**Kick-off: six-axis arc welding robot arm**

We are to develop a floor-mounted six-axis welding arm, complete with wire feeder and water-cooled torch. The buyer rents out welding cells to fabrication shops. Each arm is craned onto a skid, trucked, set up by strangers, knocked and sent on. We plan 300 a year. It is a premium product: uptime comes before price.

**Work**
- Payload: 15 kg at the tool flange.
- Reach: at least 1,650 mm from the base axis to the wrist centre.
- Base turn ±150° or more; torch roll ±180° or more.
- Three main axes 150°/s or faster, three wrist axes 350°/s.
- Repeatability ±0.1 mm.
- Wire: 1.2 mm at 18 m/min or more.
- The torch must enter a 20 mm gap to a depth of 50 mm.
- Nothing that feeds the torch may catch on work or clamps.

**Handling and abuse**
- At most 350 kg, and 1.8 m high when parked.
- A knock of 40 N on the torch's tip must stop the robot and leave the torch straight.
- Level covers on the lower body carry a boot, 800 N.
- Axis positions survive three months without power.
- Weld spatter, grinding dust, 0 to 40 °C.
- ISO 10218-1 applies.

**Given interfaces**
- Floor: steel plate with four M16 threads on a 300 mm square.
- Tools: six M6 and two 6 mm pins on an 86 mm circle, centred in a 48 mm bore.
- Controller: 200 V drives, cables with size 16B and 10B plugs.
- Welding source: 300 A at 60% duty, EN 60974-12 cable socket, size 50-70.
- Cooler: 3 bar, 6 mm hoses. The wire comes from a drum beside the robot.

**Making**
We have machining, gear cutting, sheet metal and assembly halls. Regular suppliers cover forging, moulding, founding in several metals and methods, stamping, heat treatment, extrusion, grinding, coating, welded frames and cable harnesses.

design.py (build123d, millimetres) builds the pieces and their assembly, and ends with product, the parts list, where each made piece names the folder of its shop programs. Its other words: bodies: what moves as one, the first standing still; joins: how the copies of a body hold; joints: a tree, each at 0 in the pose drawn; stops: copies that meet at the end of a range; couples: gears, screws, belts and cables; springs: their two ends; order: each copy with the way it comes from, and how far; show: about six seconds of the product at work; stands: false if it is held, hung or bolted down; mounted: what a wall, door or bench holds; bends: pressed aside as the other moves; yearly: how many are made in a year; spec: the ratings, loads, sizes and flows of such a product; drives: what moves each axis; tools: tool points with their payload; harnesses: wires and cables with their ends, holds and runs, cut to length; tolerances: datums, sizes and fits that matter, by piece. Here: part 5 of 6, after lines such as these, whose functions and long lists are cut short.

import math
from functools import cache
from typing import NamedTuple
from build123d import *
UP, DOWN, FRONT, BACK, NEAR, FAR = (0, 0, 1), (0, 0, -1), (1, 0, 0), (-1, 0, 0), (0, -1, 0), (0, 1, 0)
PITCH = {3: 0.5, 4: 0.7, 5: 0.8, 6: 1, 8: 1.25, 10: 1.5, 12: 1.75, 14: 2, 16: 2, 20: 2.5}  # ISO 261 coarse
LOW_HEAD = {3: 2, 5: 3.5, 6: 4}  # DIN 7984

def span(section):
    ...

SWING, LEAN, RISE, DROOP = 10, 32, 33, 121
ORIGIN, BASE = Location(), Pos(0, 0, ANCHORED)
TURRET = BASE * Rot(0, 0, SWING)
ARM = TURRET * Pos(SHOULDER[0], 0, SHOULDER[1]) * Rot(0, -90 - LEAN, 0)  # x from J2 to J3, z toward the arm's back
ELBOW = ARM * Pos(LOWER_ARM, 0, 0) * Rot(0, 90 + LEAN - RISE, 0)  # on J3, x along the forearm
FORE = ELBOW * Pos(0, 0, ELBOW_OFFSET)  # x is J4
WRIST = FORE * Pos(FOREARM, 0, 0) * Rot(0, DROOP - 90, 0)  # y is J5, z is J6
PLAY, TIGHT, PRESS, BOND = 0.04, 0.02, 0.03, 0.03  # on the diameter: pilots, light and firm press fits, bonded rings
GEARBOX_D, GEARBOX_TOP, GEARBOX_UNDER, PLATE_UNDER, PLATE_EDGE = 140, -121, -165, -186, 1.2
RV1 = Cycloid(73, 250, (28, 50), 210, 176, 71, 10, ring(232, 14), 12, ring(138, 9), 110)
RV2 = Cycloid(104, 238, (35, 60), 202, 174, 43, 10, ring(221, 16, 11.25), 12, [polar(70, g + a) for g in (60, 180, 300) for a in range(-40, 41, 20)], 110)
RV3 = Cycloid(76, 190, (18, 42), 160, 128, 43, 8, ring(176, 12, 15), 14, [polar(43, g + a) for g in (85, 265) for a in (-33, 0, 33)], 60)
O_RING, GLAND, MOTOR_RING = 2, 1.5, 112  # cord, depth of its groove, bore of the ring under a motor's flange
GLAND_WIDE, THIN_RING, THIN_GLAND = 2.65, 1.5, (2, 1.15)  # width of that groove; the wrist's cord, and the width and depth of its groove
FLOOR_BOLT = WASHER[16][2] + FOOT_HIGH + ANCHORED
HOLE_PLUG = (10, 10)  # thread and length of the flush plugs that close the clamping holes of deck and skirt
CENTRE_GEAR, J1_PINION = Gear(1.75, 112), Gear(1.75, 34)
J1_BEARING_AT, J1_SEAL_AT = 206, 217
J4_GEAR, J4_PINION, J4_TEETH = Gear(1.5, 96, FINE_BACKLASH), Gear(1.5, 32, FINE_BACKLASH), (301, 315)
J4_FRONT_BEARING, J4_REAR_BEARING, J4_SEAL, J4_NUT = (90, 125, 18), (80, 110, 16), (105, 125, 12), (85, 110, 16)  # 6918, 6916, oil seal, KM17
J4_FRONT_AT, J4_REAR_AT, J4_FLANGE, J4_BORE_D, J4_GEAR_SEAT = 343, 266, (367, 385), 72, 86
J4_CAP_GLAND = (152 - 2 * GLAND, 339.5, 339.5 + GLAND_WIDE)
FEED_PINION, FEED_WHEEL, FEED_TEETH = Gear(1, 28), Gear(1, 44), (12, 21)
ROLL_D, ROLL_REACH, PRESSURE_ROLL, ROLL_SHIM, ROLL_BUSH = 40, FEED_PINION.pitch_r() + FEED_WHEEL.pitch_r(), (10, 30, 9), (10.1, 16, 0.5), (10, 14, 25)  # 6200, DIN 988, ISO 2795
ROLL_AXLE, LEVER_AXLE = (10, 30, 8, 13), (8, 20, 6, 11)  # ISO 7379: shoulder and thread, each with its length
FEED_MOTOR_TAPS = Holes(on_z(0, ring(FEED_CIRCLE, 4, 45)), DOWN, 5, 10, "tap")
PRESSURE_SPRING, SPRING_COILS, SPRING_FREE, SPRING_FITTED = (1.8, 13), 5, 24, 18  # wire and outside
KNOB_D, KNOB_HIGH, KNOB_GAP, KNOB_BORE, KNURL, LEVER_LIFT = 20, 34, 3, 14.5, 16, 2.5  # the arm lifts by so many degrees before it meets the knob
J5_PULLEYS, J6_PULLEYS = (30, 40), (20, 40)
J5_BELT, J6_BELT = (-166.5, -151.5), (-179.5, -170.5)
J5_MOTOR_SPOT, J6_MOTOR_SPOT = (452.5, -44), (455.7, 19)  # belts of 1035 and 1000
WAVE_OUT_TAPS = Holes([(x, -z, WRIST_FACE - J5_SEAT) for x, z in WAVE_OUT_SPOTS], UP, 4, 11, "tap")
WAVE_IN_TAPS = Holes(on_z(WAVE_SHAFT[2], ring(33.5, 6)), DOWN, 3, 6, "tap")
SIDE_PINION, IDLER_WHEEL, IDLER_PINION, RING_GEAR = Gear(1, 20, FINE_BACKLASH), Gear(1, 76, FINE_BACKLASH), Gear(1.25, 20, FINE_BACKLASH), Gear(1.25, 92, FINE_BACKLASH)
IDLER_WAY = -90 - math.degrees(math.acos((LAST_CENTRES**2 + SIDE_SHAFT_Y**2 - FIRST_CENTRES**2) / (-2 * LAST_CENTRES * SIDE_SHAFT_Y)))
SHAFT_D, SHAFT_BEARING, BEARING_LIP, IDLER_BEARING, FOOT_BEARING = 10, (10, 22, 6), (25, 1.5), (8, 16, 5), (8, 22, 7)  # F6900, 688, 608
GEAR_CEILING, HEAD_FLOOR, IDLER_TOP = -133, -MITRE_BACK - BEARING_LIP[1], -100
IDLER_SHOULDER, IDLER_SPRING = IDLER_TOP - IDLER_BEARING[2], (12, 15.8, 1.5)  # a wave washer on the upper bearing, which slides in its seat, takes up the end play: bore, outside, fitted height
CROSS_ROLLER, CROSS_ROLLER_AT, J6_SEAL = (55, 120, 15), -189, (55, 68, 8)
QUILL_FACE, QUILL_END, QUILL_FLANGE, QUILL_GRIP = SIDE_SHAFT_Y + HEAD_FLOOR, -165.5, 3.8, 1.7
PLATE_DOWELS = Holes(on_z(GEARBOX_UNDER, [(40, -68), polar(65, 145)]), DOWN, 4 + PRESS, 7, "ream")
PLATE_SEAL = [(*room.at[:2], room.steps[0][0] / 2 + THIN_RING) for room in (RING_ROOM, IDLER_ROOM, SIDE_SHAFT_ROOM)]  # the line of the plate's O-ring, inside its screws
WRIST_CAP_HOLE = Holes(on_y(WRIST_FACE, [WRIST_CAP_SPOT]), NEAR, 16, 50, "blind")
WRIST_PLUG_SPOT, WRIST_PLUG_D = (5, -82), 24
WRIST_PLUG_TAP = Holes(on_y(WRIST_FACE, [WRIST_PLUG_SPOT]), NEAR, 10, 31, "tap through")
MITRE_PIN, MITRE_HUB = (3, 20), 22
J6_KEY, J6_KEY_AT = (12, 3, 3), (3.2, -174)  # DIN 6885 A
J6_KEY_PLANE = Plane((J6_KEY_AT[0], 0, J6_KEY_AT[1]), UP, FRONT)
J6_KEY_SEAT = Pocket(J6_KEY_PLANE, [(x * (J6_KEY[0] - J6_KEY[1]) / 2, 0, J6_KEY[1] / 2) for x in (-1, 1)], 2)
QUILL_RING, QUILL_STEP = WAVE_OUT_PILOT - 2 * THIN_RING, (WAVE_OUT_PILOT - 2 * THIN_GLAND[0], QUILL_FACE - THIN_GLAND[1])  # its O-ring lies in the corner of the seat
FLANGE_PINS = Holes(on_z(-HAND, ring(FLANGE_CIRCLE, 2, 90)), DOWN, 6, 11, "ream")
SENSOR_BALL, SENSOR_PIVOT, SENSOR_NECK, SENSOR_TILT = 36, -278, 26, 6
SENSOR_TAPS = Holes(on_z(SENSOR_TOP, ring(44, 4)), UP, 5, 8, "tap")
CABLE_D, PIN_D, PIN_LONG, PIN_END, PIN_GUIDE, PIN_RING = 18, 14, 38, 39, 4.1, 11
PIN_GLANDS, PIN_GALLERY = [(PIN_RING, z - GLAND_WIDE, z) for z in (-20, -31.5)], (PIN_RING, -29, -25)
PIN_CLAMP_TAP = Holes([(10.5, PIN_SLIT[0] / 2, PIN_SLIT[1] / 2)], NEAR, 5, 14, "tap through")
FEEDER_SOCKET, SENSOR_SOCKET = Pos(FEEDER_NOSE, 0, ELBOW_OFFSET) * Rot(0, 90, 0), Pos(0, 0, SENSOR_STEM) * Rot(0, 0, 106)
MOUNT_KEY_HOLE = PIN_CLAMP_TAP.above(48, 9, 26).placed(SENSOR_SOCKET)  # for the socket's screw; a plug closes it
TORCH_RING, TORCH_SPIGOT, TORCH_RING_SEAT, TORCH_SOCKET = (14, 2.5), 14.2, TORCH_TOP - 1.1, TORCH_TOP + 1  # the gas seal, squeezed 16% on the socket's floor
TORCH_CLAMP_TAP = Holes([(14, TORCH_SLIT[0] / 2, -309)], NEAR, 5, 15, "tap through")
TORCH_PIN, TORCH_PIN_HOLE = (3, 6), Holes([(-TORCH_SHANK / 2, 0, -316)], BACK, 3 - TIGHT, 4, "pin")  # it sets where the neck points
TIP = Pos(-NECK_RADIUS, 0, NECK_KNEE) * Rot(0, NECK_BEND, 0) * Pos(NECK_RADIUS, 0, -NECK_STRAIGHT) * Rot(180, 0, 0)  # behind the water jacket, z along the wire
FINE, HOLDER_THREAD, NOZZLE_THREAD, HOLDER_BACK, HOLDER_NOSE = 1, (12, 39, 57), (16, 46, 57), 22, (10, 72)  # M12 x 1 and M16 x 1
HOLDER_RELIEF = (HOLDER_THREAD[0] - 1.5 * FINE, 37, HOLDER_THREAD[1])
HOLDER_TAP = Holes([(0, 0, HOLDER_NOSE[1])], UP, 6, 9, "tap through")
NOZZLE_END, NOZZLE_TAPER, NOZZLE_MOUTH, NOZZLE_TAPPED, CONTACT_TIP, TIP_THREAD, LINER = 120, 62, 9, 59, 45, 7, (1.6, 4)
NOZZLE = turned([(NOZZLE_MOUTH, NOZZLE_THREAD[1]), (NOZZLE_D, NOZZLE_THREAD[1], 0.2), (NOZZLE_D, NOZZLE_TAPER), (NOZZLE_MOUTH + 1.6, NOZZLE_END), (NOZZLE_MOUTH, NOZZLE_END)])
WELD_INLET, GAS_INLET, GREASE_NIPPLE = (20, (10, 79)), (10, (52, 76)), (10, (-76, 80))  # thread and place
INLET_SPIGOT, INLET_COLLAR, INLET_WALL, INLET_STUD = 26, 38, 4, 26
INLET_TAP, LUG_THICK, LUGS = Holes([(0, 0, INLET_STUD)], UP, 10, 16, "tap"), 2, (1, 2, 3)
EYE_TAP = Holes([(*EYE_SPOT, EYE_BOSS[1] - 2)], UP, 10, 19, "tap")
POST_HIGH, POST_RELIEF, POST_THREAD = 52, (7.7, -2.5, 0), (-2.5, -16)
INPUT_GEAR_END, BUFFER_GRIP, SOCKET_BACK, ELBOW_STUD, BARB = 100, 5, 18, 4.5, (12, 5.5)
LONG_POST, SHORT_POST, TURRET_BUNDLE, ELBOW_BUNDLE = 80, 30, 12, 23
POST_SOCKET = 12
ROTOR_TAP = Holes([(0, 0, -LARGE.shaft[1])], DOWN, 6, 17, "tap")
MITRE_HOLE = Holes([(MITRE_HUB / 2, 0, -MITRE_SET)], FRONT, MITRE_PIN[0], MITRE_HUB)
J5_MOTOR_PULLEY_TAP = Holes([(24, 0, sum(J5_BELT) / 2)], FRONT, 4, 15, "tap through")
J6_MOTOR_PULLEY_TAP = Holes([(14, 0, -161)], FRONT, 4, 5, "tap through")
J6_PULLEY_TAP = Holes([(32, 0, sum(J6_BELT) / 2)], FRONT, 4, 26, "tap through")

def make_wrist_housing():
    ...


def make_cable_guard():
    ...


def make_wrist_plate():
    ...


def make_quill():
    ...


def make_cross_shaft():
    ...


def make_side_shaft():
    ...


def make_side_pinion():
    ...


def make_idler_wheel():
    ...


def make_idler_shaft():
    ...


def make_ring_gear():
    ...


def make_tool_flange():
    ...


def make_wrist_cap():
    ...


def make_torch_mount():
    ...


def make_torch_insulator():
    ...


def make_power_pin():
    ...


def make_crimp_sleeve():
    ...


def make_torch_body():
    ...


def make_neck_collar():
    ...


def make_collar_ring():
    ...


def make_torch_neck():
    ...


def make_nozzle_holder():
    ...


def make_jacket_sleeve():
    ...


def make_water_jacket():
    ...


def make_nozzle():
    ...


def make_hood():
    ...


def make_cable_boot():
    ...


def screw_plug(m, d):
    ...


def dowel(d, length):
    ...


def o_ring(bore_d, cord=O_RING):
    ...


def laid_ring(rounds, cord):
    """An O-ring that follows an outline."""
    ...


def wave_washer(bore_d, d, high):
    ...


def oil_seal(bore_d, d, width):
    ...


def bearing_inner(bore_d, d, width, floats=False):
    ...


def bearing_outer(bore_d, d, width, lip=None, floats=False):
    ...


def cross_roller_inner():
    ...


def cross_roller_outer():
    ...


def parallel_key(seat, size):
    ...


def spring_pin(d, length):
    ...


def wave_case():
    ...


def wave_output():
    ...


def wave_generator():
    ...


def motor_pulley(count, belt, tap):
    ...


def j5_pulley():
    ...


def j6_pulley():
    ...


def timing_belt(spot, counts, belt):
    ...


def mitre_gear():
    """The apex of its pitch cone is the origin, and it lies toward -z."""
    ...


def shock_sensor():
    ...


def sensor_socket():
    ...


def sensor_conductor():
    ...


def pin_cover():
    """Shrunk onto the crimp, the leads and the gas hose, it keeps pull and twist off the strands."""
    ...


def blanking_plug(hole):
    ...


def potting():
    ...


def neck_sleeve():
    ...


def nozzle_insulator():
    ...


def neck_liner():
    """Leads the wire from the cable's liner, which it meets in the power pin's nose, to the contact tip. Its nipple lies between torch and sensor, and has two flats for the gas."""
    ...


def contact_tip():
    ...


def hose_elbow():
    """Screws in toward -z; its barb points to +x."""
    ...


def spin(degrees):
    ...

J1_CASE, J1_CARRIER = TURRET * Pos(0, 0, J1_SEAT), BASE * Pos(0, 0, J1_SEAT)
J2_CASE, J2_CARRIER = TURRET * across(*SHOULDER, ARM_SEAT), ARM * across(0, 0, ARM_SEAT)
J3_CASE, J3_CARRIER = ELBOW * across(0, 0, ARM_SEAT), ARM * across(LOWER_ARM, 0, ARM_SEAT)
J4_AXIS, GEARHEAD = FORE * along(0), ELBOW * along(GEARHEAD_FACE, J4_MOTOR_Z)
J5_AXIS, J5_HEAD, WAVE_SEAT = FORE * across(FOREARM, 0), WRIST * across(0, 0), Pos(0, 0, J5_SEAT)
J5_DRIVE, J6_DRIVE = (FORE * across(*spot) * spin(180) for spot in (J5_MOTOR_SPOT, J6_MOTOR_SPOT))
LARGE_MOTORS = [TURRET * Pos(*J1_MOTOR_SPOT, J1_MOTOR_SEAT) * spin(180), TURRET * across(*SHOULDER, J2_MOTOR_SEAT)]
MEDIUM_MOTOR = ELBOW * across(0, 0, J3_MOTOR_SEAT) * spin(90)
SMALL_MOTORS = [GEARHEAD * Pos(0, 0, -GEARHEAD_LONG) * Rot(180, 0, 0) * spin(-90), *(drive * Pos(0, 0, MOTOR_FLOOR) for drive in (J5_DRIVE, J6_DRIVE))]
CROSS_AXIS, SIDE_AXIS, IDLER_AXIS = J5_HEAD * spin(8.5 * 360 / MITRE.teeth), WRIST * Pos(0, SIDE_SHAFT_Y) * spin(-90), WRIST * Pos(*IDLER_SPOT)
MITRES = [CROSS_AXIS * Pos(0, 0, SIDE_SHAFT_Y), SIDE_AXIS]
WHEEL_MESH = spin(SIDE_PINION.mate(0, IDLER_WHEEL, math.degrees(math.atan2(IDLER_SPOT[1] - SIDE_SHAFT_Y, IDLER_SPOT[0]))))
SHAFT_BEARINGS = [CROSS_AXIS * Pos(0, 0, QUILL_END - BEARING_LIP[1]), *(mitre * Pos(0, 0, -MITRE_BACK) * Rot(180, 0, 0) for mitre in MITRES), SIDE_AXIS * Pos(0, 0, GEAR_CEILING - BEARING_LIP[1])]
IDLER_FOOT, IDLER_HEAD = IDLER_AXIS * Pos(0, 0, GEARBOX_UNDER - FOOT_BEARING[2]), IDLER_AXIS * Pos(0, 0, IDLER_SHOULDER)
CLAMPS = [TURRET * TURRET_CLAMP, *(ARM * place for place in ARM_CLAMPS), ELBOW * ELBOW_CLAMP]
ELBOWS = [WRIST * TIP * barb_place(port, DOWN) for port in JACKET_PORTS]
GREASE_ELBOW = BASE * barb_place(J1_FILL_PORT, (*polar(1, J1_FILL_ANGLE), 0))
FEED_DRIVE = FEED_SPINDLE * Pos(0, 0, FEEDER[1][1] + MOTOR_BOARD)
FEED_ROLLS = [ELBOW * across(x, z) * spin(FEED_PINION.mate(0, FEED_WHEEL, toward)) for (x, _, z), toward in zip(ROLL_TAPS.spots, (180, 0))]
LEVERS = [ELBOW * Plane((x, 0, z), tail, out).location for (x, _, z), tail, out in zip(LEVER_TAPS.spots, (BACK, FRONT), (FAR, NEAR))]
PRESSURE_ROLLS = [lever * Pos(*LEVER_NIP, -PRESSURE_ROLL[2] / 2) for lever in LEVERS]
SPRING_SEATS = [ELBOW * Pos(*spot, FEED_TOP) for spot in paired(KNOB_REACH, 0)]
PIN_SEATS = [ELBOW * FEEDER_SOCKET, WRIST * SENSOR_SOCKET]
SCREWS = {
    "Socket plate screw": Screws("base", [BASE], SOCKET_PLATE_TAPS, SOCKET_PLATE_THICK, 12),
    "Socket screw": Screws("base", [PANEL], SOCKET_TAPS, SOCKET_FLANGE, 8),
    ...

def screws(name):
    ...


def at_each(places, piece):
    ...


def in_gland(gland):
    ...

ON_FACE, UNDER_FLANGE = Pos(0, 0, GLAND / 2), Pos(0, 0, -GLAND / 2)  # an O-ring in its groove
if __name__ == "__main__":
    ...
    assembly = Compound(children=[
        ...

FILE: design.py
        J6_DRIVE * motor_pulley(J6_PULLEYS[0], J6_BELT, J6_MOTOR_PULLEY_TAP),  # J6 motor pulley
        FORE * timing_belt(J5_MOTOR_SPOT, J5_PULLEYS, J5_BELT),  # J5 belt
        FORE * timing_belt(J6_MOTOR_SPOT, J6_PULLEYS, J6_BELT),  # J6 belt
        J5_AXIS * j5_pulley(),  # J5 pulley
        CROSS_AXIS * j6_pulley(),  # J6 pulley
        J5_AXIS * WAVE_SEAT * wave_case(),  # J5 reducer case
        J5_AXIS * WAVE_SEAT * wave_generator(),  # J5 wave generator
        J5_HEAD * WAVE_SEAT * wave_output(),  # J5 reducer output
        WRIST * make_wrist_housing(),  # Wrist housing
        J5_HEAD * make_quill(),  # Quill
        J5_HEAD * Pos(0, 0, QUILL_FACE - THIN_GLAND[1] / 2) * o_ring(QUILL_RING, THIN_RING),  # Quill ring
        CROSS_AXIS * make_cross_shaft(),  # Cross shaft
        SIDE_AXIS * make_side_shaft(),  # Side shaft
        *at_each(SHAFT_BEARINGS[:2], bearing_inner(*SHAFT_BEARING)),  # Shaft bearing inner
        *at_each(SHAFT_BEARINGS[:2], bearing_outer(*SHAFT_BEARING, BEARING_LIP)),  # Shaft bearing outer
        *at_each(SHAFT_BEARINGS[2:], bearing_inner(*SHAFT_BEARING)),  # Side bearing inner
        *at_each(SHAFT_BEARINGS[2:], bearing_outer(*SHAFT_BEARING, BEARING_LIP)),  # Side bearing outer
        *at_each(MITRES, mitre_gear()),  # Mitre gear
        *at_each([mitre * MITRE_HOLE.seats(-(MITRE_HUB + MITRE_PIN[1]) / 2)[0] for mitre in MITRES], spring_pin(*MITRE_PIN)),  # Mitre pin
        CROSS_AXIS * J6_KEY_PLANE.location * parallel_key(J6_KEY_SEAT, J6_KEY),  # J6 key
        SIDE_AXIS * make_side_pinion(),  # Side pinion
        IDLER_AXIS * WHEEL_MESH * make_idler_wheel(),  # Idler wheel
        IDLER_AXIS * spin(RING_GEAR.mate(0, IDLER_PINION, IDLER_WAY)) * make_idler_shaft(),  # Idler shaft
        IDLER_HEAD * bearing_inner(*IDLER_BEARING, floats=True),  # Idler bearing inner
        IDLER_HEAD * bearing_outer(*IDLER_BEARING, floats=True),  # Idler bearing outer
        IDLER_AXIS * Pos(0, 0, IDLER_TOP) * wave_washer(*IDLER_SPRING),  # Idler spring
        IDLER_FOOT * bearing_inner(*FOOT_BEARING),  # Idler foot bearing inner
        IDLER_FOOT * bearing_outer(*FOOT_BEARING),  # Idler foot bearing outer
        WRIST * make_ring_gear(),  # Ring gear
        WRIST * make_wrist_plate(),  # Wrist plate
        WRIST * Pos(0, 0, GEARBOX_UNDER - THIN_GLAND[1] / 2) * laid_ring(PLATE_SEAL, THIN_RING),  # Wrist plate ring
        *at_each([WRIST * seat for seat in PLATE_DOWELS.seats(-6)], dowel(4, 12)),  # Plate dowel
        WRIST * cross_roller_inner(),  # J6 bearing inner
        WRIST * cross_roller_outer(),  # J6 bearing outer
        WRIST * Pos(0, 0, GEAR_CEILING) * oil_seal(*J6_SEAL),  # J6 oil seal
        WRIST * make_tool_flange(),  # Tool flange
        WRIST * WRIST_CAP_HOLE.seats()[0] * make_wrist_cap(),  # Wrist cap
        WRIST * WRIST_CAP_HOLE.seats()[0] * UNDER_FLANGE * o_ring(WRIST_CAP_HOLE.d),  # Wrist cap ring
        WRIST * WRIST_PLUG_TAP.seats()[0] * screw_plug(10, WRIST_PLUG_D),  # Wrist plug
        WRIST * Pos(0, 0, GEARBOX_TOP) * make_cable_guard(),  # Cable guard
        WRIST * make_cable_boot(),  # Cable boot
        *at_each([WRIST * seat for seat in FLANGE_PINS.seats(-9)], dowel(FLANGE_PINS.d + PRESS, 14)),  # Insulating dowel
        WRIST * make_torch_mount(),  # Torch mount
        WRIST * make_torch_insulator(),  # Torch insulator
        WRIST * shock_sensor(),  # Shock sensor
        WRIST * sensor_socket(),  # Sensor socket
        WRIST * sensor_conductor(),  # Sensor conductor
        *at_each([place * Pos(0, 0, LOW_HEAD[5]) for name in ("Sensor screw", "Insulator screw") for place in SCREWS[name].places()], potting()),  # Potting
        *at_each(PIN_SEATS, make_power_pin()),  # Power pin
        *at_each(PIN_SEATS, make_crimp_sleeve()),  # Crimp sleeve
        *at_each(PIN_SEATS, pin_cover()),  # Pin cover
        *at_each([PIN_SEATS[end] * in_gland(PIN_GLANDS[k]) for end, k in ((0, 0), (0, 1), (1, 0))], o_ring(PIN_RING)),  # Pin ring
        WRIST * MOUNT_KEY_HOLE.seats(-0.5)[0] * blanking_plug(MOUNT_KEY_HOLE.d),  # Mount plug
        WRIST * make_hood(),  # Hood
        WRIST * make_torch_body(),  # Torch body
        WRIST * make_torch_neck(),  # Torch neck
        WRIST * TORCH_PIN_HOLE.seats(0.5 - TORCH_PIN_HOLE.depth)[0] * dowel(*TORCH_PIN),  # Torch pin
        WRIST * neck_sleeve(),  # Neck sleeve
        WRIST * make_neck_collar(),  # Neck collar
        WRIST * make_collar_ring(),  # Collar ring
        WRIST * Pos(0, 0, (TORCH_RING_SEAT + TORCH_SOCKET) / 2) * o_ring(*TORCH_RING),  # Torch ring
        WRIST * neck_liner(),  # Neck liner
        WRIST * TIP * make_nozzle_holder(),  # Nozzle holder
        WRIST * TIP * nozzle_insulator(),  # Nozzle insulator
        WRIST * TIP * make_jacket_sleeve(),  # Jacket sleeve
        WRIST * TIP * make_water_jacket(),  # Water jacket
        WRIST * TIP * make_nozzle(),  # Nozzle
        WRIST * TIP * HOLDER_TAP.seats()[0] * contact_tip(),  # Contact tip
        *at_each([*ELBOWS, GREASE_ELBOW], hose_elbow()),  # Hose elbow
        *screws("Socket plate screw"),  # Socket plate screw
        *screws("Socket screw"),  # Socket screw
        *screws("Inlet lug screw"),  # Inlet lug screw
        *screws("Battery lid screw"),  # Battery lid screw
        *screws("Board screw"),  # Board screw
        *screws("Battery holder screw"),  # Battery holder screw
        *screws("Earth screw"),  # Earth screw
        *screws("Cable pan screw"),  # Cable pan screw
        *screws("J1 carrier screw"),  # J1 carrier screw
        *screws("J1 case screw"),  # J1 case screw
        *screws("J1 motor screw"),  # J1 motor screw
        *screws("J2 case screw"),  # J2 case screw
        *screws("J2 motor screw"),  # J2 motor screw
        *screws("Turret cover screw"),  # Turret cover screw
        *screws("Turret cover bolt"),  # Turret cover bolt
        *screws("Turret clamp screw"),  # Turret clamp screw
        *screws("Turret pinch screw"),  # Turret pinch screw
        *screws("Turret lid screw"),  # Turret lid screw
        *screws("Front buffer screw"),  # Front buffer screw
        *screws("Rear buffer screw"),  # Rear buffer screw
        *screws("J1 pinion screw"),  # J1 pinion screw
        *screws("J2 input screw"),  # J2 input screw
        *screws("J2 hub screw"),  # J2 hub screw
        *screws("J3 hub screw"),  # J3 hub screw
        *screws("Arm earth screw"),  # Arm earth screw
        *screws("Harness cover screw"),  # Harness cover screw
        *screws("Arm clamp screw"),  # Arm clamp screw
        *screws("Arm pinch screw"),  # Arm pinch screw
        *screws("J3 case screw"),  # J3 case screw
        *screws("J3 motor screw"),  # J3 motor screw
        *screws("J3 input screw"),  # J3 input screw
        *screws("J4 cap screw"),  # J4 cap screw
        *screws("J4 bracket screw"),  # J4 bracket screw
        *screws("J4 motor screw"),  # J4 motor screw
        *screws("J4 cover screw"),  # J4 cover screw
        *screws("J4 cover front screw"),  # J4 cover front screw
        *screws("Elbow cover screw"),  # Elbow cover screw
        *screws("Elbow clamp screw"),  # Elbow clamp screw
        *screws("Elbow pinch screw"),  # Elbow pinch screw
        *screws("Elbow buffer screw"),  # Elbow buffer screw
        *screws("Upper buffer screw"),  # Upper buffer screw
        *screws("Feeder bracket screw"),  # Feeder bracket screw
        *screws("Feeder screw"),  # Feeder screw
        *screws("Feeder sole screw"),  # Feeder sole screw
        *screws("Valve screw"),  # Valve screw
        *screws("Feeder lug screw"),  # Feeder lug screw
        *screws("Feeder clamp screw"),  # Feeder clamp screw
        *screws("Feeder motor screw"),  # Feeder motor screw
        *screws("Centre guide screw"),  # Centre guide screw
        *screws("Power block screw"),  # Power block screw
        *screws("Pressure stud"),  # Pressure stud
        *screws("Gear guard screw"),  # Gear guard screw
        *screws("Coupling screw"),  # Coupling screw
        *screws("Shield screw"),  # Shield screw
        *screws("Feeder pinion screw"),  # Feeder pinion screw
        *screws("J4 pinion screw"),  # J4 pinion screw
        *screws("Forearm screw"),  # Forearm screw
        *screws("Root cap screw"),  # Root cap screw
        *screws("Guide tube screw"),  # Guide tube screw
        *screws("Motor plate screw"),  # Motor plate screw
        *screws("Wrist motor screw"),  # Wrist motor screw
        *screws("J5 case screw"),  # J5 case screw
        *screws("Forearm cover screw"),  # Forearm cover screw
        *screws("J5 motor pulley screw"),  # J5 motor pulley screw
        *screws("J6 motor pulley screw"),  # J6 motor pulley screw
        *screws("J5 pulley screw"),  # J5 pulley screw
        *screws("Wrist screw"),  # Wrist screw
        *screws("Quill screw"),  # Quill screw
        *screws("Wrist plate screw"),  # Wrist plate screw
        *screws("J6 bearing screw"),  # J6 bearing screw
        *screws("Wrist cap screw"),  # Wrist cap screw
        *screws("Cable guard screw"),  # Cable guard screw
        *screws("J6 jack screw"),  # J6 jack screw
        *screws("J6 pulley screw"),  # J6 pulley screw
        *screws("Ring gear screw"),  # Ring gear screw
        *screws("Torch mount screw"),  # Torch mount screw
        *screws("Insulator screw"),  # Insulator screw
        *screws("Sensor screw"),  # Sensor screw
        *screws("Sensor clamp screw"),  # Sensor clamp screw
        *screws("Torch clamp screw"),  # Torch clamp screw
        *screws("Jacket screw"),  # Jacket screw
    ])


# ================================================================ pieces
WHITE, BLACK, YELLOW, STEEL, LAMINATE = "#e3ecd3 paint", "#151515 paint", "#d9b53a plastic", "steel", "#7a3020 plastic"
IRON, ALLOY, BAR, GEAR_STEEL, SHEET_STEEL = "ductile iron", "aluminium A356", "aluminium 6061-T6", "case-hardening steel 16MnCr5", "steel DC01"


def made(material, finish, *names, **more):
    return {name: {"folder": name.lower().replace(" ", "_"), "material": material, "finish": finish, **more} for name in names}


def bought(title, finish, grams, *taps, material="steel", **more):
    return {"bought": title, "finish": finish, "material": material, "grams": grams, "threads": [thread for holes in taps for thread in holes.threads()], **more}


def rubber(title, grams, finish="black rubber"):
    return bought(title, finish, grams, material="rubber NBR")


def thread(d, z0, z1, male=True, pitch=None):
    return [{"male": male, "d": d, "pitch": pitch or PITCH[d], "from": [0, 0, z0], "to": [0, 0, z1]}]


def servo_pieces(size, title, grams, *taps):
    parts = zip(("stator", "rotor", "brake", "encoder"), (BLACK, STEEL, BLACK, BLACK), grams)
    return {f"{size} {part}": bought(f"AC servo motor {title}, with 24 V brake and absolute encoder", finish, mass, *taps * (part == "rotor")) for part, finish, mass in parts}


def bearing_pieces(name, title, grams):
    return {f"{name} {ring}": bought(title, STEEL, round(grams * share, 1)) for ring, share in (("inner", 0.4), ("outer", 0.6))}


def screw_piece(name, screw):
    """Screws on what moves are bought precoated: that locks them, and seals the taps that open into grease. Those that carry current are bare."""
    bare = screw.body == "base" or name in ("Arm earth screw", "Feeder lug screw", "Feeder clamp screw", "Sensor clamp screw", "Torch clamp screw", "Jacket screw")
    title = f"{screw.standard} M{screw.taps.d}x{screw.length}" + ("" if bare else " with thread lock") + " and a sealing coat under the head" * (name == "Quill screw")
    return {"bought": title, "finish": "blackened steel", **({"grams": round(screw.shape().volume * 0.00785, 1), "threads": thread(screw.taps.d, 0, -screw.length)} if screw.standard in ("DIN7984", "DIN976") else {})}


RV_100C, RV_160N, RV_40E = (f"two-stage cycloidal reducer {size}, with main bearings and seal" for size in ("RV-100C, hollow, 36.75:1", "RV-160N, 125:1", "RV-40E, 121:1"))
WAVE_25, PLANETARY = "hollow strain wave reducer size 25, 51:1, with crossed roller bearing and seals", "planetary gearbox size 60, 21:1, 3 arcmin, through-bolted"
POWER_40, SIGNAL_42 = (f"heavy-duty panel socket, size {size}, coded" for size in ("16B, 40 poles of 16 A and earth", "10B, 42 poles of 10 A and screen bar"))
SENSOR = "torch shock sensor, trips at 30 N, gives 6 degrees and springs back, normally closed, with 350 A through conductor, power pin socket and torch clamp"
FEED_GEAR_MOTOR = "DC gear motor 24 V 60 W, 52 across, 275 rpm, 1.6 N m, with encoder and keyed shaft"
PANEL_PLUG = "welding panel plug EN 60974-12, size 50-70, 400 A, with keyed insulator"
PIECES = {
    **made(IRON, WHITE, "Base", "Lower arm"),
    **made(IRON, WHITE, "Turret", threads=EYE_TAP.threads()),
    **made(ALLOY, WHITE, "Elbow housing", "Forearm", "Forearm cover", "Wrist housing"),
    **made(SHEET_STEEL, WHITE, "Battery lid", "Turret lid", "Turret cover", "Harness cover", "Elbow cover", "J4 motor cover", "Gear guard"),
    **made("mild steel S235", WHITE, "Socket plate"),
    **made("mild steel S235", "blackened steel", "Feeder bracket"),
    **made("mild steel S235", "zinc steel", "Motor plate"),
    **made(BAR, WHITE, "J4 cap", "Root cap", "Wrist plate"),
    **made(BAR, "aluminium", "J4 bracket", "Guide tube", "Wrist cap", "Torch mount"),
    **made("aluminium 5052-H32", "aluminium", "Rating plate"),
    **made(BAR, "black anodised aluminium", "Conduit clamp", "Conduit cap"),
    **made(BAR, BLACK, "Feeder frame", "Pressure arm"),
    **made("spring steel", STEEL, "Pressure spring"),
    **made("stainless steel 304", STEEL, "J4 mesh shim"),
    **made("alloy steel 42CrMo4", STEEL, "J1 stop pin", "J4 gear", "Idler wheel", "Ring gear"),
    **made("steel C45", STEEL, "Cable tube", "J4 tube", "J4 spacer", "Quill"),
    **made("steel C45", "blackened steel", "Tool flange"),
    **made("steel C45", "zinc steel", "Eye post", threads=thread(10, *POST_THREAD)),
    **made(GEAR_STEEL, STEEL, "J1 pinion", "J4 pinion", "Side pinion", "Idler shaft", "Feed roll"),
    **made("hardened shaft steel", STEEL, "Cross shaft", "Side shaft"),
    **made("phenolic laminate", LAMINATE, "Feeder insulator", "Feeder sole", "Feeder bush", "Feeder shield", "Motor insulator"),
    **made("phenolic laminate", "black plastic", "Neck collar"),
    **made("phenolic laminate", "#b9b2a0 plastic", "Torch insulator"),
    **made("acetal (POM)", "black plastic", "Cable guard", "Tube liner", "Cable pan", "Feeder pinion", "Pressure knob"),
    **made("rubber EPDM", "black rubber", "Hood", "Cable boot", "Harness bush"),
    **made("brass C360", "brass", "Torch body", "Collar ring", "Power block", "Wire guide", "Centre guide"),
    **made("brass C360", "brass", "Nozzle holder", threads=thread(*HOLDER_THREAD, True, FINE)),
    **made("copper", "copper", "Torch neck", "Jacket sleeve", "Water jacket", "Power pin", "Crimp sleeve"),
    **made("copper", "nickel", "Nozzle", threads=thread(NOZZLE_THREAD[0], span(NOZZLE)[0], NOZZLE_TAPPED, False, FINE)),
    **made("FR4", "green plastic", "Battery board"),
    **servo_pieces("Large", "200 V 1.8 kW 11.5 N m, to 4500 rpm, 130 frame, lip-sealed shaft", (6200, 2700, 1700, 400), ROTOR_TAP),
    **servo_pieces("Medium", "200 V 0.8 kW 5.1 N m, to 4500 rpm, 130 frame, lip-sealed shaft", (3800, 1800, 1500, 300), ROTOR_TAP),
    **servo_pieces("Small", "200 V 400 W 1.27 N m, to 5000 rpm, 60 frame", (750, 380, 420, 100)),
    "J1 reducer case": bought(RV_100C, STEEL, 7000),
    "J1 reducer carrier": bought(RV_100C, STEEL, 12500, RV1.taps()),
    "J1 centre gear": bought(RV_100C, STEEL, 3100),
    "J2 reducer case": bought(RV_160N, STEEL, 6500),
    "J2 reducer carrier": bought(RV_160N, STEEL, 15600, RV2.taps()),
    "J2 input gear": bought(RV_160N, STEEL, 560),
    "J3 reducer case": bought(RV_40E, STEEL, 3700),
    "J3 reducer carrier": bought(RV_40E, STEEL, 5600, RV3.taps()),
    "J3 input gear": bought(RV_40E, STEEL, 560),
    "Gearhead case": bought(PLANETARY, "aluminium", 620),
    "Gearhead output": bought(PLANETARY, STEEL, 260),
    "Gearhead input": bought(PLANETARY, STEEL, 80),
    "J5 reducer case": bought(WAVE_25, STEEL, 620),
    "J5 reducer output": bought(WAVE_25, STEEL, 780, WAVE_OUT_TAPS),
    "J5 wave generator": bought(WAVE_25, STEEL, 400, WAVE_IN_TAPS),
    **bearing_pieces("J1 bearing", "ball bearing 6816, 80 x 100 x 10", 150),
    **bearing_pieces("J4 front bearing", "ball bearing 6918, 90 x 125 x 18", 580),
    **bearing_pieces("J4 rear bearing", "sealed ball bearing 6916-2RS, 80 x 110 x 16", 390),
    **bearing_pieces("Shaft bearing", "flanged ball bearing F6900-2RS, 10 x 22 x 6", 11),
    **bearing_pieces("Side bearing", "open flanged ball bearing F6900, 10 x 22 x 6", 10),
    **bearing_pieces("Idler bearing", "BEARING 688", 4),
    **bearing_pieces("Idler foot bearing", "BEARING 608", 12),
    **bearing_pieces("J6 bearing", "sealed crossed roller bearing 55 x 120 x 15, plain mounting holes in both rings", 1000),
    "J1 oil seal": rubber("shaft seal 65 x 90 x 10", 45),
    "J4 oil seal": rubber("shaft seal 105 x 125 x 12", 65),
    "Pinion oil seal": rubber("shaft seal 22 x 28 x 4", 2),
    "J6 oil seal": rubber("shaft seal 55 x 68 x 8", 16),
    "Large face ring": {"bought": f"ORING {RV1.face_ring}x{O_RING}"},
    "J3 face ring": {"bought": f"ORING {RV3.face_ring}x{O_RING}"},
    "Motor ring": {"bought": f"ORING {MOTOR_RING}x{O_RING}"},
    "Torch ring": {"bought": f"ORING {TORCH_RING[0]}x{TORCH_RING[1]}"},
    "Pin ring": {"bought": f"ORING {PIN_RING}x{O_RING}"},
    "J4 cap ring": {"bought": f"ORING {J4_CAP_GLAND[0]:g}x{O_RING}"},
    "Wrist cap ring": {"bought": f"ORING {WRIST_CAP_HOLE.d}x{O_RING}"},
    "Quill ring": {"bought": f"ORING {QUILL_RING:g}x{THIN_RING}"},
    "Wrist plate ring": rubber(f"O-ring 148 x {THIN_RING}, laid in a shaped groove", 1),
    "J4 shim": bought("shim ring DIN 988 90 x 110, 0.8 to 1.2 thick", STEEL, 24),
    "Idler spring": bought("wave spring washer 12 x 15.8 x 0.2, free height 2.3, 20 N at 1.5", STEEL, 0.15, material="spring steel", flexible=True),
    **{f"J{axis} case ring": {"bought": f"ORING {rv.pilot_d - 3}x{O_RING}"} for axis, rv in enumerate((RV1, RV2, RV3), 1)},
    "J4 key": bought("parallel key DIN 6885 A 8 x 7 x 25", STEEL, 10),
    "J6 key": bought("parallel key DIN 6885 A 3 x 3 x 12", STEEL, 0.8),
    "Mitre pin": bought("coiled spring pin ISO 8750 3 x 20", STEEL, 0.8),
    "Torch pin": {"bought": f"ISO2338 {TORCH_PIN[0]}x{TORCH_PIN[1]}"},
    "J4 lock nut": bought("self-locking shaft nut M85 x 2, KM17 size", STEEL, 420, threads=thread(J4_NUT[0], 0, J4_NUT[2], False, 2)),
    "J5 motor pulley": bought("timing pulley HTD 30-5M-15, keyed bore 14", "aluminium", 75, J5_MOTOR_PULLEY_TAP, material="aluminium"),
    "J6 motor pulley": bought("timing pulley HTD 20-5M-9, keyed bore 14", "aluminium", 42, J6_MOTOR_PULLEY_TAP, material="aluminium"),
    "J5 pulley": bought("timing pulley HTD 40-5M-15 with two rim flanges, flange mounted", "aluminium", 83, material="aluminium"),
    "J6 pulley": bought("timing pulley HTD 40-5M-9 with two rim flanges, keyed bore 10", "aluminium", 90, J6_PULLEY_TAP, material="aluminium"),
    "J5 belt": bought("timing belt HTD 1035-5M-15", "black rubber", 60, material="rubber CR"),
    "J6 belt": bought("timing belt HTD 1000-5M-9", "black rubber", 35, material="rubber CR"),
    "Mitre gear": bought("hardened mitre gear, module 1.5, 20 teeth, bore 10, with pin hole", STEEL, 32),
    "Feeder washer": {"bought": "ISO7089 M6"},
    "Lug washer": {"bought": "ISO7089 M10"},
    "Cable lug": bought("tubular crimp lug 25 mm2, M10, tinned copper", "zinc steel", 9, material="copper"),
    "Floor washer": {"bought": "ISO7089 M16", "finish": "brass"},
    "Feeder bracket washer": {"bought": "ISO7089 M8"},
    "Motor plate washer": {"bought": "ISO7089 M5"},
    "Bracket dowel": {"bought": "ISO2338 4x12"},
    "Plate dowel": {"bought": "ISO2338 4x12"},
    "Insulating dowel": bought("PEEK dowel pin 6 x 14", "beige plastic", 0.5, material="PA6"),  # PA6 stands for PEEK
    "Floor bolt": {"bought": f"ISO4017 M16x{FLOOR_BOLT}", "finish": "brass"},
    "Eye bolt": bought("eye bolt M10", "zinc steel", 75, threads=thread(10, 0, -17)),
    "Vent plug": bought("sealing screw plug M8", "blackened steel", 5, threads=thread(8, 0, -8)),
    "Grease plug": bought("sealing screw plug M10", "zinc steel", 9, threads=thread(10, 0, -8)),
    "Hole plug": {"bought": f"ISO4026 M{HOLE_PLUG[0]}x{HOLE_PLUG[1]} with thread lock", "finish": WHITE},
    "Wrist plug": bought("flanged sealing plug M10", YELLOW, 3, material="PA6", threads=thread(10, 0, -8)),
    "Buffer": bought("polyurethane buffer 40 x 22 on a steel washer", YELLOW, 60, material="TPU"),
    "Elbow buffer": bought("polyurethane buffer 40 x 15 on a steel washer", YELLOW, 50, material="TPU"),
    "J1 dog": bought("polyurethane stop sleeve 25 x 31 x 50", YELLOW, 16, material="TPU"),
    "Well grommet": rubber("grommet 25", 4),
    "Turret grommet": rubber("strain relief grommet 32", 10),
    "Elbow grommet": rubber("strain relief grommet 40", 14),
    "Guide grommet": rubber("grommet 56", 14),
    "Guide bush": rubber("edge bush for tube 45 x 2", 6),
    "Panel socket": bought(POWER_40, "grey paint", 160, material="aluminium"),
    "Power insert": bought(POWER_40, "grey plastic", 120, material="PC"),
    "Signal socket": bought(SIGNAL_42, "grey paint", 130, material="aluminium"),
    "Signal insert": bought(SIGNAL_42, "grey plastic", 90, material="PC"),
    "Welding inlet": bought(PANEL_PLUG, "brass", 113, material="brass", threads=thread(WELD_INLET[0], 0, INLET_STUD) + INLET_TAP.threads()),
    "Inlet bush": bought(PANEL_PLUG, "black plastic", 13, material="PA6-GF30"),
    "Inlet washer": bought("rear insulator for a welding panel plug, size 50-70", "black plastic", 3, material="PA6-GF30"),
    "Gas inlet": bought("bulkhead hose fitting 6", "brass", 40, material="brass", threads=thread(GAS_INLET[0], 0, SOCKET_BACK)),
    "Welding inlet nut": {"bought": f"ISO4035 M{WELD_INLET[0]}"},
    "Gas inlet nut": {"bought": f"ISO4035 M{GAS_INLET[0]}"},
    "Grease nipple": bought("bulkhead grease nipple DIN 71412, for 6 x 4 hose", "zinc steel", 24, threads=thread(GREASE_NIPPLE[0], 0, SOCKET_BACK)),
    "Grease nipple nut": {"bought": f"ISO4035 M{GREASE_NIPPLE[0]}"},
    **{f"{size} tie post": bought(f"hexagon standoff M6 x {length}, male-female", "zinc steel", grams, threads=thread(6, 0, -8) + thread(6, length, length - POST_SOCKET, False))
       for size, length, grams in (("Long", LONG_POST, 54), ("Short", SHORT_POST, 20))},
    "Board spacer": bought("nylon spacer M3 x 6", "white plastic", 0.2, material="PA6"),
    "Battery holder": bought("holder for two AA cells, with a pair of leads for each", "black plastic", 10, material="ABS"),
    "Cell": bought("primary cell ER14505, AA, 3.6 V", "purple plastic", 18),
    "Feeder motor": bought(FEED_GEAR_MOTOR, BLACK, 1200, FEED_MOTOR_TAPS),
    "Feeder motor shaft": bought(FEED_GEAR_MOTOR, STEEL, 140),
    **bearing_pieces("Pressure roll", "BEARING 6200", 32),
    "Pressure roll pin": {"bought": f"ISO2338 {PRESSURE_ROLL[0]}x{LEVER_AXLE[1]}"},
    "Roll shim": bought("shim ring DIN 988 10 x 16 x 0.5", STEEL, 0.5),
    "Roll bush": bought("oiled sintered bush ISO 2795 10 x 14 x 25", "brass", 13, material="sintered bronze"),
    **{name: bought(f"shoulder screw ISO 7379 {d} x {length}, M{m}, with thread lock", STEEL, grams, threads=thread(m, 0, -threaded))
       for name, (d, length, m, threaded), grams in (("Roll axle", ROLL_AXLE, 33), ("Pressure arm axle", LEVER_AXLE, 15))},
    "Screw sleeve": bought("insulating shoulder washer M5, 7 x 7.5", "white plastic", 0.4, material="PA6-GF30"),
    "Water coupling": bought("twin quick coupling for cooling water, with barbs for 6 x 4 hose", "#2a8fc8 plastic", 22, material="PBT-GF30"),
    "Gas nipple": bought("hose nipple M5 with sealing washer, for 6 x 4 hose", "brass", 4, material="brass", threads=thread(5, 0, -ELBOW_STUD)),
    "Gas valve": bought("gas solenoid valve 24 V 4 W", BLACK, 150, material="brass"),
    "Shock sensor": bought(SENSOR, "aluminium", 240, SENSOR_TAPS, material="aluminium"),
    "Sensor socket": bought(SENSOR, "brass", 280, PIN_CLAMP_TAP.placed(SENSOR_SOCKET), material="brass"),

    "Sensor conductor": bought(SENSOR, "brass", 330, TORCH_CLAMP_TAP, material="brass"),
    "Pin cover": bought("adhesive-lined heat-shrink sleeve 24, heavy wall", "white rubber", 6, material="TPE"),
    "Mount plug": rubber("blanking plug 9", 0.7, "grey rubber"),
    "Potting": bought("epoxy potting resin", "grey plastic", 0.4, material="resin"),
    "Neck sleeve": bought("silicone-coated glass sleeving 14, 4 kV, 250 C", "#b8bcc0 plastic", 13, material="silicone"),
    "Nozzle insulator": bought("alumina torch insulator, M12 x 1 inside, M16 x 1 outside", "white plastic", 23, material="ceramic",
                               threads=thread(HOLDER_THREAD[0], HOLDER_RELIEF[1], HOLDER_THREAD[2], False, FINE) + thread(*NOZZLE_THREAD, True, FINE)),
    "Contact tip": bought("tapered contact tip M6 for 1.2 wire", "copper", 14, material="copper", threads=thread(6, 0, -TIP_THREAD)),
    "Neck liner": bought("coiled steel neck liner 4 x 1.6 for 1.2 wire, with nipple", STEEL, 22, flexible=True),
    "Hose elbow": bought("swivel elbow M5 with sealing washer, for 6 x 4 hose", "brass", 7, material="brass", threads=thread(5, 0, -ELBOW_STUD)),
    **{name: screw_piece(name, screw) for name, screw in SCREWS.items()},
}


# ================================================================ what moves as one
def one(*names):
    """Copies by name: the first of each piece, unless its number is given."""
    return [name if name[0] == "@" or "-" in name else f"{name}-1" for name in names]


def many(name, count=0):
    return [f"{name}-{k + 1}" for k in range(count or len(SCREWS[name].places()))]


def housing(size, number):
    return [f"{size} {part}-{number}" for part in ("stator", "brake", "encoder")]


def rings(name, number=1):
    return [f"{name} {ring}-{number}" for ring in ("inner", "outer")]


def point(frame, at=(0, 0, 0)):
    return [round(v, 4) for v in (frame * Pos(at)).position]


def way(frame, out=UP):
    return [round(v, 7) for v in (frame * Pos(out)).position - frame.position]


MOTORS = {"J1": ("Large", 1), "J2": ("Large", 2), "J3": ("Medium", 1), "J4": ("Small", 1), "J5": ("Small", 2), "J6": ("Small", 3)}
NIPS = {1: "rear", 2: "front"}  # the feeder's two pairs of rolls
BODIES = {
    "base": one("Base"),
    "turret": one("Turret", "J1 reducer case", "J1 case ring", "J1 bearing outer", "J1 oil seal", "J1 stop pin", "J1 dog", *many("Motor ring", 2), *housing("Large", 1), *housing("Large", 2), "J2 reducer case", "J2 case ring",
                  *many("Vent plug", 6), "Turret cover", "Turret lid", "Turret grommet", "Conduit clamp", "Conduit cap", "Harness bush", "Buffer", "Buffer-2", "Eye post", "Eye bolt", "Long tie post-4", *many("Hole plug", 10)[4:]),
    "lower arm": one("Lower arm", "J2 reducer carrier", "Large face ring-2", "J3 reducer carrier", "J3 face ring", "Harness cover", "Conduit clamp-2", "Conduit clamp-3", "Conduit cap-2", "Conduit cap-3", "Harness bush-2", "Harness bush-3", *many("Grease plug", 2)),
    "elbow": one("Elbow housing", "J3 reducer case", "J3 case ring", *housing("Medium", 1), *housing("Small", 1), *many("Vent plug", 10)[6:], "Elbow cover", "Conduit clamp-4", "Conduit cap-4", "Harness bush-4",
                 "Motor ring-3", "Buffer-3", "Elbow buffer", "J4 shim", *many("Bracket dowel", 2), *many("Feeder bracket washer", 2),
                 "J4 motor cover", "Elbow grommet", "Guide grommet", "J4 bracket", "J4 mesh shim", "Pinion oil seal", "Gearhead case", "J4 cap", "J4 cap ring", "J4 front bearing outer", "J4 rear bearing outer", "J4 oil seal",
                 "Feeder frame", "Motor insulator", "Feeder motor", *many("Screw sleeve", 4), "Centre guide", "Power block", "Gas nipple", "Feeder shield", "Gear guard", "Water coupling",
                 *(copy for name in ("Roll axle", "Pressure arm axle", "Pressure spring", "Pressure knob", "Wire guide") for copy in many(name, 2)),
                 "Feeder insulator", "Feeder bracket", "Feeder sole", *many("Feeder bush", 3), *many("Feeder washer", 3), "Gas valve", "Short tie post", "Long tie post-5",
                 *many("Cable lug", 6)[3:], "Lug washer-2", "Power pin", "Crimp sleeve", "Pin cover", *many("Pin ring", 2)),
    "forearm": one("Forearm", "Forearm cover", "J4 tube", "J4 gear", "J4 key", "J4 lock nut", "J4 spacer", "J4 front bearing inner", "J4 rear bearing inner", "Guide tube", "Guide bush", "Root cap", "Long tie post-6",
                   *housing("Small", 2), *housing("Small", 3), *many("Motor plate", 2), *many("Motor plate washer", 6), "J5 belt", "J6 belt", "J5 reducer case"),
    "wrist": one("Wrist housing", "J5 reducer output", "Quill", *many("Shaft bearing outer", 2), *many("Side bearing outer", 2), "Idler bearing outer", "Idler foot bearing outer", "Wrist plate", *many("Plate dowel", 2),
                 "J6 bearing outer", "J6 oil seal", "Wrist cap", "Wrist plug", "Vent plug-11", "Vent plug-12", "Cable guard", "Idler spring", "Quill ring", "Wrist plate ring", "Wrist cap ring"),
    "flange": one("Tool flange", "J6 bearing inner", "Ring gear", "Cable boot", *many("Insulating dowel", 2), "Torch mount", "Mount plug", "Torch insulator", "Shock sensor", "Sensor socket", "Hood",
                  *many("Potting", 8), "Power pin-2", "Crimp sleeve-2", "Pin cover-2", "Pin ring-3"),
    "torch": one("Sensor conductor", "Torch body", "Torch ring", "Torch neck", "Neck liner", "Nozzle holder", "Nozzle insulator", "Nozzle", "Contact tip", *many("Hose elbow", 2),
                 "Torch pin", "Neck sleeve", "Neck collar", "Collar ring", "Jacket sleeve", "Water jacket"),
    "J1 centre gear": one("J1 centre gear", "J1 bearing inner"),
    "J1 rotor": one("Large rotor", "J1 pinion"),
    "J2 rotor": one("Large rotor-2", "J2 input gear"),
    "J3 rotor": one("Medium rotor", "J3 input gear"),
    "J4 pinion": one("Gearhead output", "J4 pinion"),
    "J4 rotor": one("Small rotor", "Gearhead input"),
    "J5 wave generator": one("J5 wave generator", "J5 pulley"),
    "J5 rotor": one("Small rotor-2", "J5 motor pulley"),
    "J6 idler": one("Idler shaft", "Idler wheel", "Idler bearing inner", "Idler foot bearing inner"),
    "J6 side shaft": one("Side shaft", "Side pinion", "Mitre gear-2", "Mitre pin-2", *many("Side bearing inner", 2)),
    "J6 cross shaft": one("Cross shaft", "J6 pulley", "J6 key", "Mitre gear", "Mitre pin", *many("Shaft bearing inner", 2)),
    "J6 rotor": one("Small rotor-3", "J6 motor pulley"),
    "wire feed": one("Feeder motor shaft", "Feeder pinion"),
    **{f"{nip} feed roll": [f"Feed roll-{k}", f"Roll bush-{k}"] for k, nip in NIPS.items()},
    **{f"{nip} pressure arm": [f"Pressure arm-{k}", f"Pressure roll pin-{k}", f"Pressure roll inner-{k}", *many("Roll shim", 2 * k)[-2:]] for k, nip in NIPS.items()},
    **{f"{nip} pressure roll": [f"Pressure roll outer-{k}"] for k, nip in NIPS.items()},
}


def hinge(name, on, moves, frame, travel=None, pose=0):
    limits = {"range": [end - pose for end in travel]} if travel else {}
    return {"name": name, "type": "hinge", "on": on, "moves": moves, "at": point(frame), "axis": way(frame), **limits}


def shaft(name, on, frame):
    return hinge(name, on, name, frame)


JOINTS = [  # the ranges are the controller's; padded stops lie beyond them on J1 (171 each way), J2 (-101, 168) and J3 (-197, 94)
    hinge("J1", "base", "turret", J1_CARRIER, (-170, 170), SWING),
    hinge("J2", "turret", "lower arm", J2_CASE, (-100, 155), -LEAN),  # from upright, forward positive
    hinge("J3", "lower arm", "elbow", J3_CASE, (-195, 85), LEAN - RISE),
    hinge("J4", "elbow", "forearm", J4_AXIS * Pos(0, 0, J4_FRONT_AT), (-155, 155)),
    hinge("J5", "forearm", "wrist", J5_AXIS * WAVE_SEAT, (-135, 135), DROOP),
    hinge("J6", "wrist", "flange", WRIST * Pos(0, 0, CROSS_ROLLER_AT), (-205, 205)),
    {**hinge("shock sensor", "flange", "torch", WRIST * Pos(0, 0, SENSOR_PIVOT)), "type": "ball", "holds_by": one("Shock sensor", "Sensor conductor"),
     "range": {move: [-SENSOR_TILT, SENSOR_TILT] for move in ("tilt", "lean", "turn")}},
    shaft("J1 centre gear", "turret", TURRET * Pos(0, 0, J1_BEARING_AT)),
    shaft("J1 rotor", "turret", LARGE_MOTORS[0]),
    shaft("J2 rotor", "turret", LARGE_MOTORS[1]),
    shaft("J3 rotor", "elbow", MEDIUM_MOTOR),
    shaft("J4 pinion", "elbow", GEARHEAD),
    shaft("J4 rotor", "elbow", SMALL_MOTORS[0]),
    shaft("J5 wave generator", "forearm", J5_AXIS * WAVE_SEAT),
    shaft("J5 rotor", "forearm", SMALL_MOTORS[1]),
    shaft("J6 idler", "wrist", IDLER_FOOT),
    shaft("J6 side shaft", "wrist", SHAFT_BEARINGS[3]),
    shaft("J6 cross shaft", "wrist", SHAFT_BEARINGS[0]),
    shaft("J6 rotor", "forearm", SMALL_MOTORS[2]),
    shaft("wire feed", "elbow", FEED_DRIVE),
    *(joint for nip, roll, lever, bearing in zip(NIPS.values(), FEED_ROLLS, LEVERS, PRESSURE_ROLLS) for joint in (
        shaft(f"{nip} feed roll", "elbow", roll),
        hinge(f"{nip} pressure arm", "elbow", f"{nip} pressure arm", lever, (0, LEVER_LIFT)),
        shaft(f"{nip} pressure roll", f"{nip} pressure arm", bearing))),
]
STOPS = [{"joint": f"{nip} pressure arm", "at": at, "between": [f"{a}-{k}", f"{b}-{k}"]}
         for k, nip in NIPS.items() for at, a, b in ((0, "Pressure roll outer", "Feed roll"), (LEVER_LIFT, "Pressure arm", "Pressure knob"))]
SPRINGS = [{"copy": f"Pressure spring-{k}", "from": [f"{nip} pressure arm", point(seat)], "to": ["elbow", point(seat, (0, 0, SPRING_FITTED))]} for (k, nip), seat in zip(NIPS.items(), SPRING_SEATS)]


def couple(follows, drive, first, second, **how):
    return {"follows": follows, "drive": drive, "between": one(first, second), **how}


COUPLES = [
    couple("J1 centre gear", "J1", "J1 centre gear", "J1 reducer carrier", ratio=-36.75, unit=True),
    couple("J1 rotor", "J1 centre gear", "J1 pinion", "J1 centre gear", ratio=-CENTRE_GEAR.teeth / J1_PINION.teeth),
    couple("J2 rotor", "J2", "J2 input gear", "J2 reducer carrier", ratio=125, unit=True),
    couple("J3 rotor", "J3", "J3 input gear", "J3 reducer carrier", ratio=-121, unit=True),
    couple("J4 pinion", "J4", "J4 pinion", "J4 gear", ratio=-J4_GEAR.teeth / J4_PINION.teeth),
    couple("J4 rotor", "J4 pinion", "Gearhead input", "Gearhead output", ratio=-21, unit=True),
    couple("J5 wave generator", "J5", "J5 wave generator", "J5 reducer output", ratio=51, unit=True),
    couple("J5 rotor", "J5 wave generator", "J5 motor pulley", "J5 pulley", belt="J5 belt-1"),
    couple("J6 idler", "J6", "Idler shaft", "Ring gear", ratio=-RING_GEAR.teeth / IDLER_PINION.teeth),
    couple("J6 side shaft", "J6 idler", "Side pinion", "Idler wheel", ratio=-IDLER_WHEEL.teeth / SIDE_PINION.teeth),
    couple("J6 cross shaft", "J6 side shaft", "Mitre gear", "Mitre gear-2", ratio=-1),
    couple("J6 rotor", "J6 cross shaft", "J6 motor pulley", "J6 pulley", belt="J6 belt-1"),  # this motor also turns with J5, twice its angle, to keep the flange still
    *(couple(f"{nip} feed roll", "wire feed", f"Feed roll-{k}", "Feeder pinion", ratio=-FEED_PINION.teeth / FEED_WHEEL.teeth) for k, nip in NIPS.items()),
    *(couple(f"{nip} pressure roll", f"{nip} feed roll", f"Pressure roll outer-{k}", f"Feed roll-{k}", friction=True) for k, nip in NIPS.items()),
]
# rated and peak N m, the lesser of reducer and geared motor, and degrees a second; the ratios are 121, 125, 121, 63, 68 and 35
RATINGS = {"J1": (980, 2450, 195), "J2": (1220, 3100, 190), "J3": (412, 1029, 180), "J4": (66, 150, 400), "J5": (51, 127, 400), "J6": (35, 80, 600)}
DRIVES = [{"joint": axis, "by": [f"{size} stator-{k}", f"{size} rotor-{k}"], **dict(zip(("rated", "peak", "speed"), RATINGS[axis])), "brake": True, **({"with": "J5"} if axis == "J6" else {})}
          for axis, (size, k) in MOTORS.items()]
DRIVES += [{"joint": "wire feed", "by": one("Feeder motor", "Feeder motor shaft"), "rated": 1.6, "peak": 4, "speed": 1650}]


# ================================================================ order of assembly
def put(copies, frame=None, out=UP, travel=40):
    step = {"put": one(*([copies] if isinstance(copies, str) else copies))}
    return step if frame is None else {**step, "from": way(frame, out), "travel": travel}


def led(copies, frame, *moves):
    return {**put(copies), "path": [way(frame, move) for move in moves]}


def screwed(name, part=slice(None), travel=0):
    screw = SCREWS[name]
    return put(many(name)[part], screw.places()[part][0], UP, travel or screw.length + 60)


def poured(copies):
    return {**put(copies), "in_place": "poured"}


def group(name, *steps):
    return {"group": name, "steps": list(steps)}


def motor(axis):
    size, number = MOTORS[axis]
    return [*housing(size, number), f"{size} rotor-{number}"]


def reducer(axis, frame, face_ring, *steps):
    return group(f"{axis} reducer", put([f"{axis} reducer case", f"{axis} reducer carrier"]), put(f"{axis} case ring", frame, UP, 70), put(face_ring, frame, DOWN), *steps)


def geared_motor(axis, frame):
    return group(f"{axis} motor", put(motor(axis)), put(f"{axis} input gear", frame, DOWN, 60), screwed(f"{axis} input screw"))


def belt_motor(axis, k):
    frame = SMALL_MOTORS[k]
    return group(f"{axis} motor", put(motor(axis)), put(f"Motor plate-{k}", frame, DOWN), screwed("Wrist motor screw", slice(4 * k - 4, 4 * k), 130),
                 put(f"{axis} motor pulley", frame, DOWN), screwed(f"{axis} motor pulley screw"))


def belted(axis):
    """The belt is hooked over its motor's pulley, and the driven pulley goes onto its shaft in the belt's loop."""
    return group(f"{axis} belt", put(f"{axis} pulley"), put(f"{axis} belt", FORE, NEAR)), put(f"@{axis} belt", FORE, NEAR)


def lug_bolt(name, k):
    seat = SCREWS[name].places()[0]
    return *(put(f"Cable lug-{len(LUGS) * (k - 1) + n}", seat) for n in LUGS), put(f"Lug washer-{k}", seat), screwed(name)


def shut_clamp(k, name, part=slice(None)):
    """A clamp is closed on conduit and wires where they lie clear of the casting; its cover is screwed onto it afterwards."""
    place = CLAMPS[k - 1]
    return group(f"clamp {k}", put(f"Harness bush-{k}"), put(f"Conduit cap-{k}", place, DOWN), put(f"Conduit clamp-{k}", place), screwed(name, part))


def crimped_pin(k, seals):
    place = PIN_SEATS[k - 1]
    return group(f"power pin {k}", put(f"Power pin-{k}"), put(f"Crimp sleeve-{k}", place, UP, 60), put(f"Pin cover-{k}", place, UP, 80), *(put(seal, place, DOWN) for seal in seals))


def roll_pair(k):
    """A feed roll on its axle, and the pressure arm over it."""
    return (group(f"feed roll {k}", put(f"Feed roll-{k}"), put(f"Roll bush-{k}", ELBOW, NEAR)), put(f"@feed roll {k}", ELBOW, NEAR, 50), put(f"Roll axle-{k}", ELBOW, NEAR, 60),
            group(f"pressure arm {k}", put(f"Pressure arm-{k}"), put(rings("Pressure roll", k), ELBOW, DOWN), put(many("Roll shim", 2 * k)[-2:], ELBOW, DOWN), put(f"Pressure roll pin-{k}", ELBOW, NEAR)),
            put(f"@pressure arm {k}", ELBOW, NEAR), put(f"Pressure arm axle-{k}", ELBOW, NEAR, 50))


ORDER = [
    put("Base"), put(many("Floor washer", 4), BASE, UP, 200), put(many("Floor bolt", 4), BASE, UP, 200), put("Cable tube", BASE, DOWN, 250), put("Tube liner", BASE, UP, 170),
    put(many("Long tie post", 3), BASE, DOWN, 100), screwed("Earth screw", travel=110), put(many("Hole plug", 4), BASE, UP, 80),
    group("turret",
          put("Turret"), put("J1 oil seal", TURRET, DOWN, 80), group("stop", put("J1 stop pin"), put("J1 dog", TURRET, UP, 60)), put("@stop", TURRET, DOWN, 60),
          reducer("J1", TURRET, "Large face ring", group("centre gear", put("J1 centre gear"), put(rings("J1 bearing"), TURRET)), put("@centre gear", TURRET, UP, 50)),
          put("@J1 reducer", TURRET, DOWN, 80), screwed("J1 case screw"),
          put("Vent plug-5", TURRET, UP, 140), put("Vent plug-6", TURRET, FAR), put("Turret grommet", TURRET, FAR), put("Long tie post-4", TURRET, UP, 140), put(many("Hole plug", 10)[4:], TURRET, UP, 60)),
    put("@turret", BASE, UP, 160), screwed("J1 carrier screw", travel=140), put("Hose elbow-3", BASE, DOWN, 100),
    group("J1 motor", put(motor("J1")), put("J1 pinion", TURRET, DOWN), screwed("J1 pinion screw")),
    put("Motor ring", TURRET), put("@J1 motor", TURRET, UP, 200), screwed("J1 motor screw", travel=200),
    reducer("J2", J2_CASE, "Large face ring-2"), put("@J2 reducer", TURRET, NEAR, 130), screwed("J2 case screw"),
    put(many("Vent plug", 4), TURRET, FAR), put("Motor ring-2", TURRET, FAR), geared_motor("J2", LARGE_MOTORS[1]), put("@J2 motor", TURRET, FAR, 130), screwed("J2 motor screw", travel=200),
    put("Lower arm", ARM, NEAR, 60), screwed("J2 hub screw"), put(many("Grease plug", 2), ARM, NEAR, 90), screwed("Arm earth screw", travel=100),
    group("elbow", put("Elbow housing"), reducer("J3", J3_CASE, "J3 face ring"), put("@J3 reducer", ELBOW, NEAR, 100), screwed("J3 case screw"),
          put("Elbow grommet", ELBOW, FAR), put("Guide grommet", ELBOW, BACK), put("Short tie post", ELBOW, FRONT, 250), put("Long tie post-5", ELBOW, FAR)),
    put("@elbow", ARM, FAR, 40), screwed("J3 hub screw"),
    put("Motor ring-3", ELBOW, FAR), geared_motor("J3", MEDIUM_MOTOR), put("@J3 motor", ELBOW, FAR, 160), screwed("J3 motor screw", travel=170), put(["Vent plug-7", "Vent plug-8"], ELBOW, FAR, 160),
    group("J4 shaft",
          put("J4 cap"), put("J4 cap ring", FORE, BACK), put("J4 oil seal", FORE, FRONT), put(rings("J4 front bearing"), FORE, BACK), put("J4 tube", FORE, FRONT, 130), put("J4 key", FORE, DOWN, 70),
          put("J4 gear", FORE, BACK, 90), put("J4 lock nut", FORE, BACK, 50), put("J4 spacer", FORE, BACK), put(rings("J4 rear bearing"), FORE, BACK)),
    put("J4 shim", FORE, FRONT, 100), put("@J4 shaft", FORE, FRONT, 100), screwed("J4 cap screw"), put("Vent plug-9", ELBOW, FAR),
    put("Forearm", FORE, FRONT), screwed("Forearm screw", travel=140), put("Long tie post-6", FORE, FRONT, 140),
    put(["J5 reducer case", "J5 reducer output", "J5 wave generator"], FORE, FAR, 60), screwed("J5 case screw"),
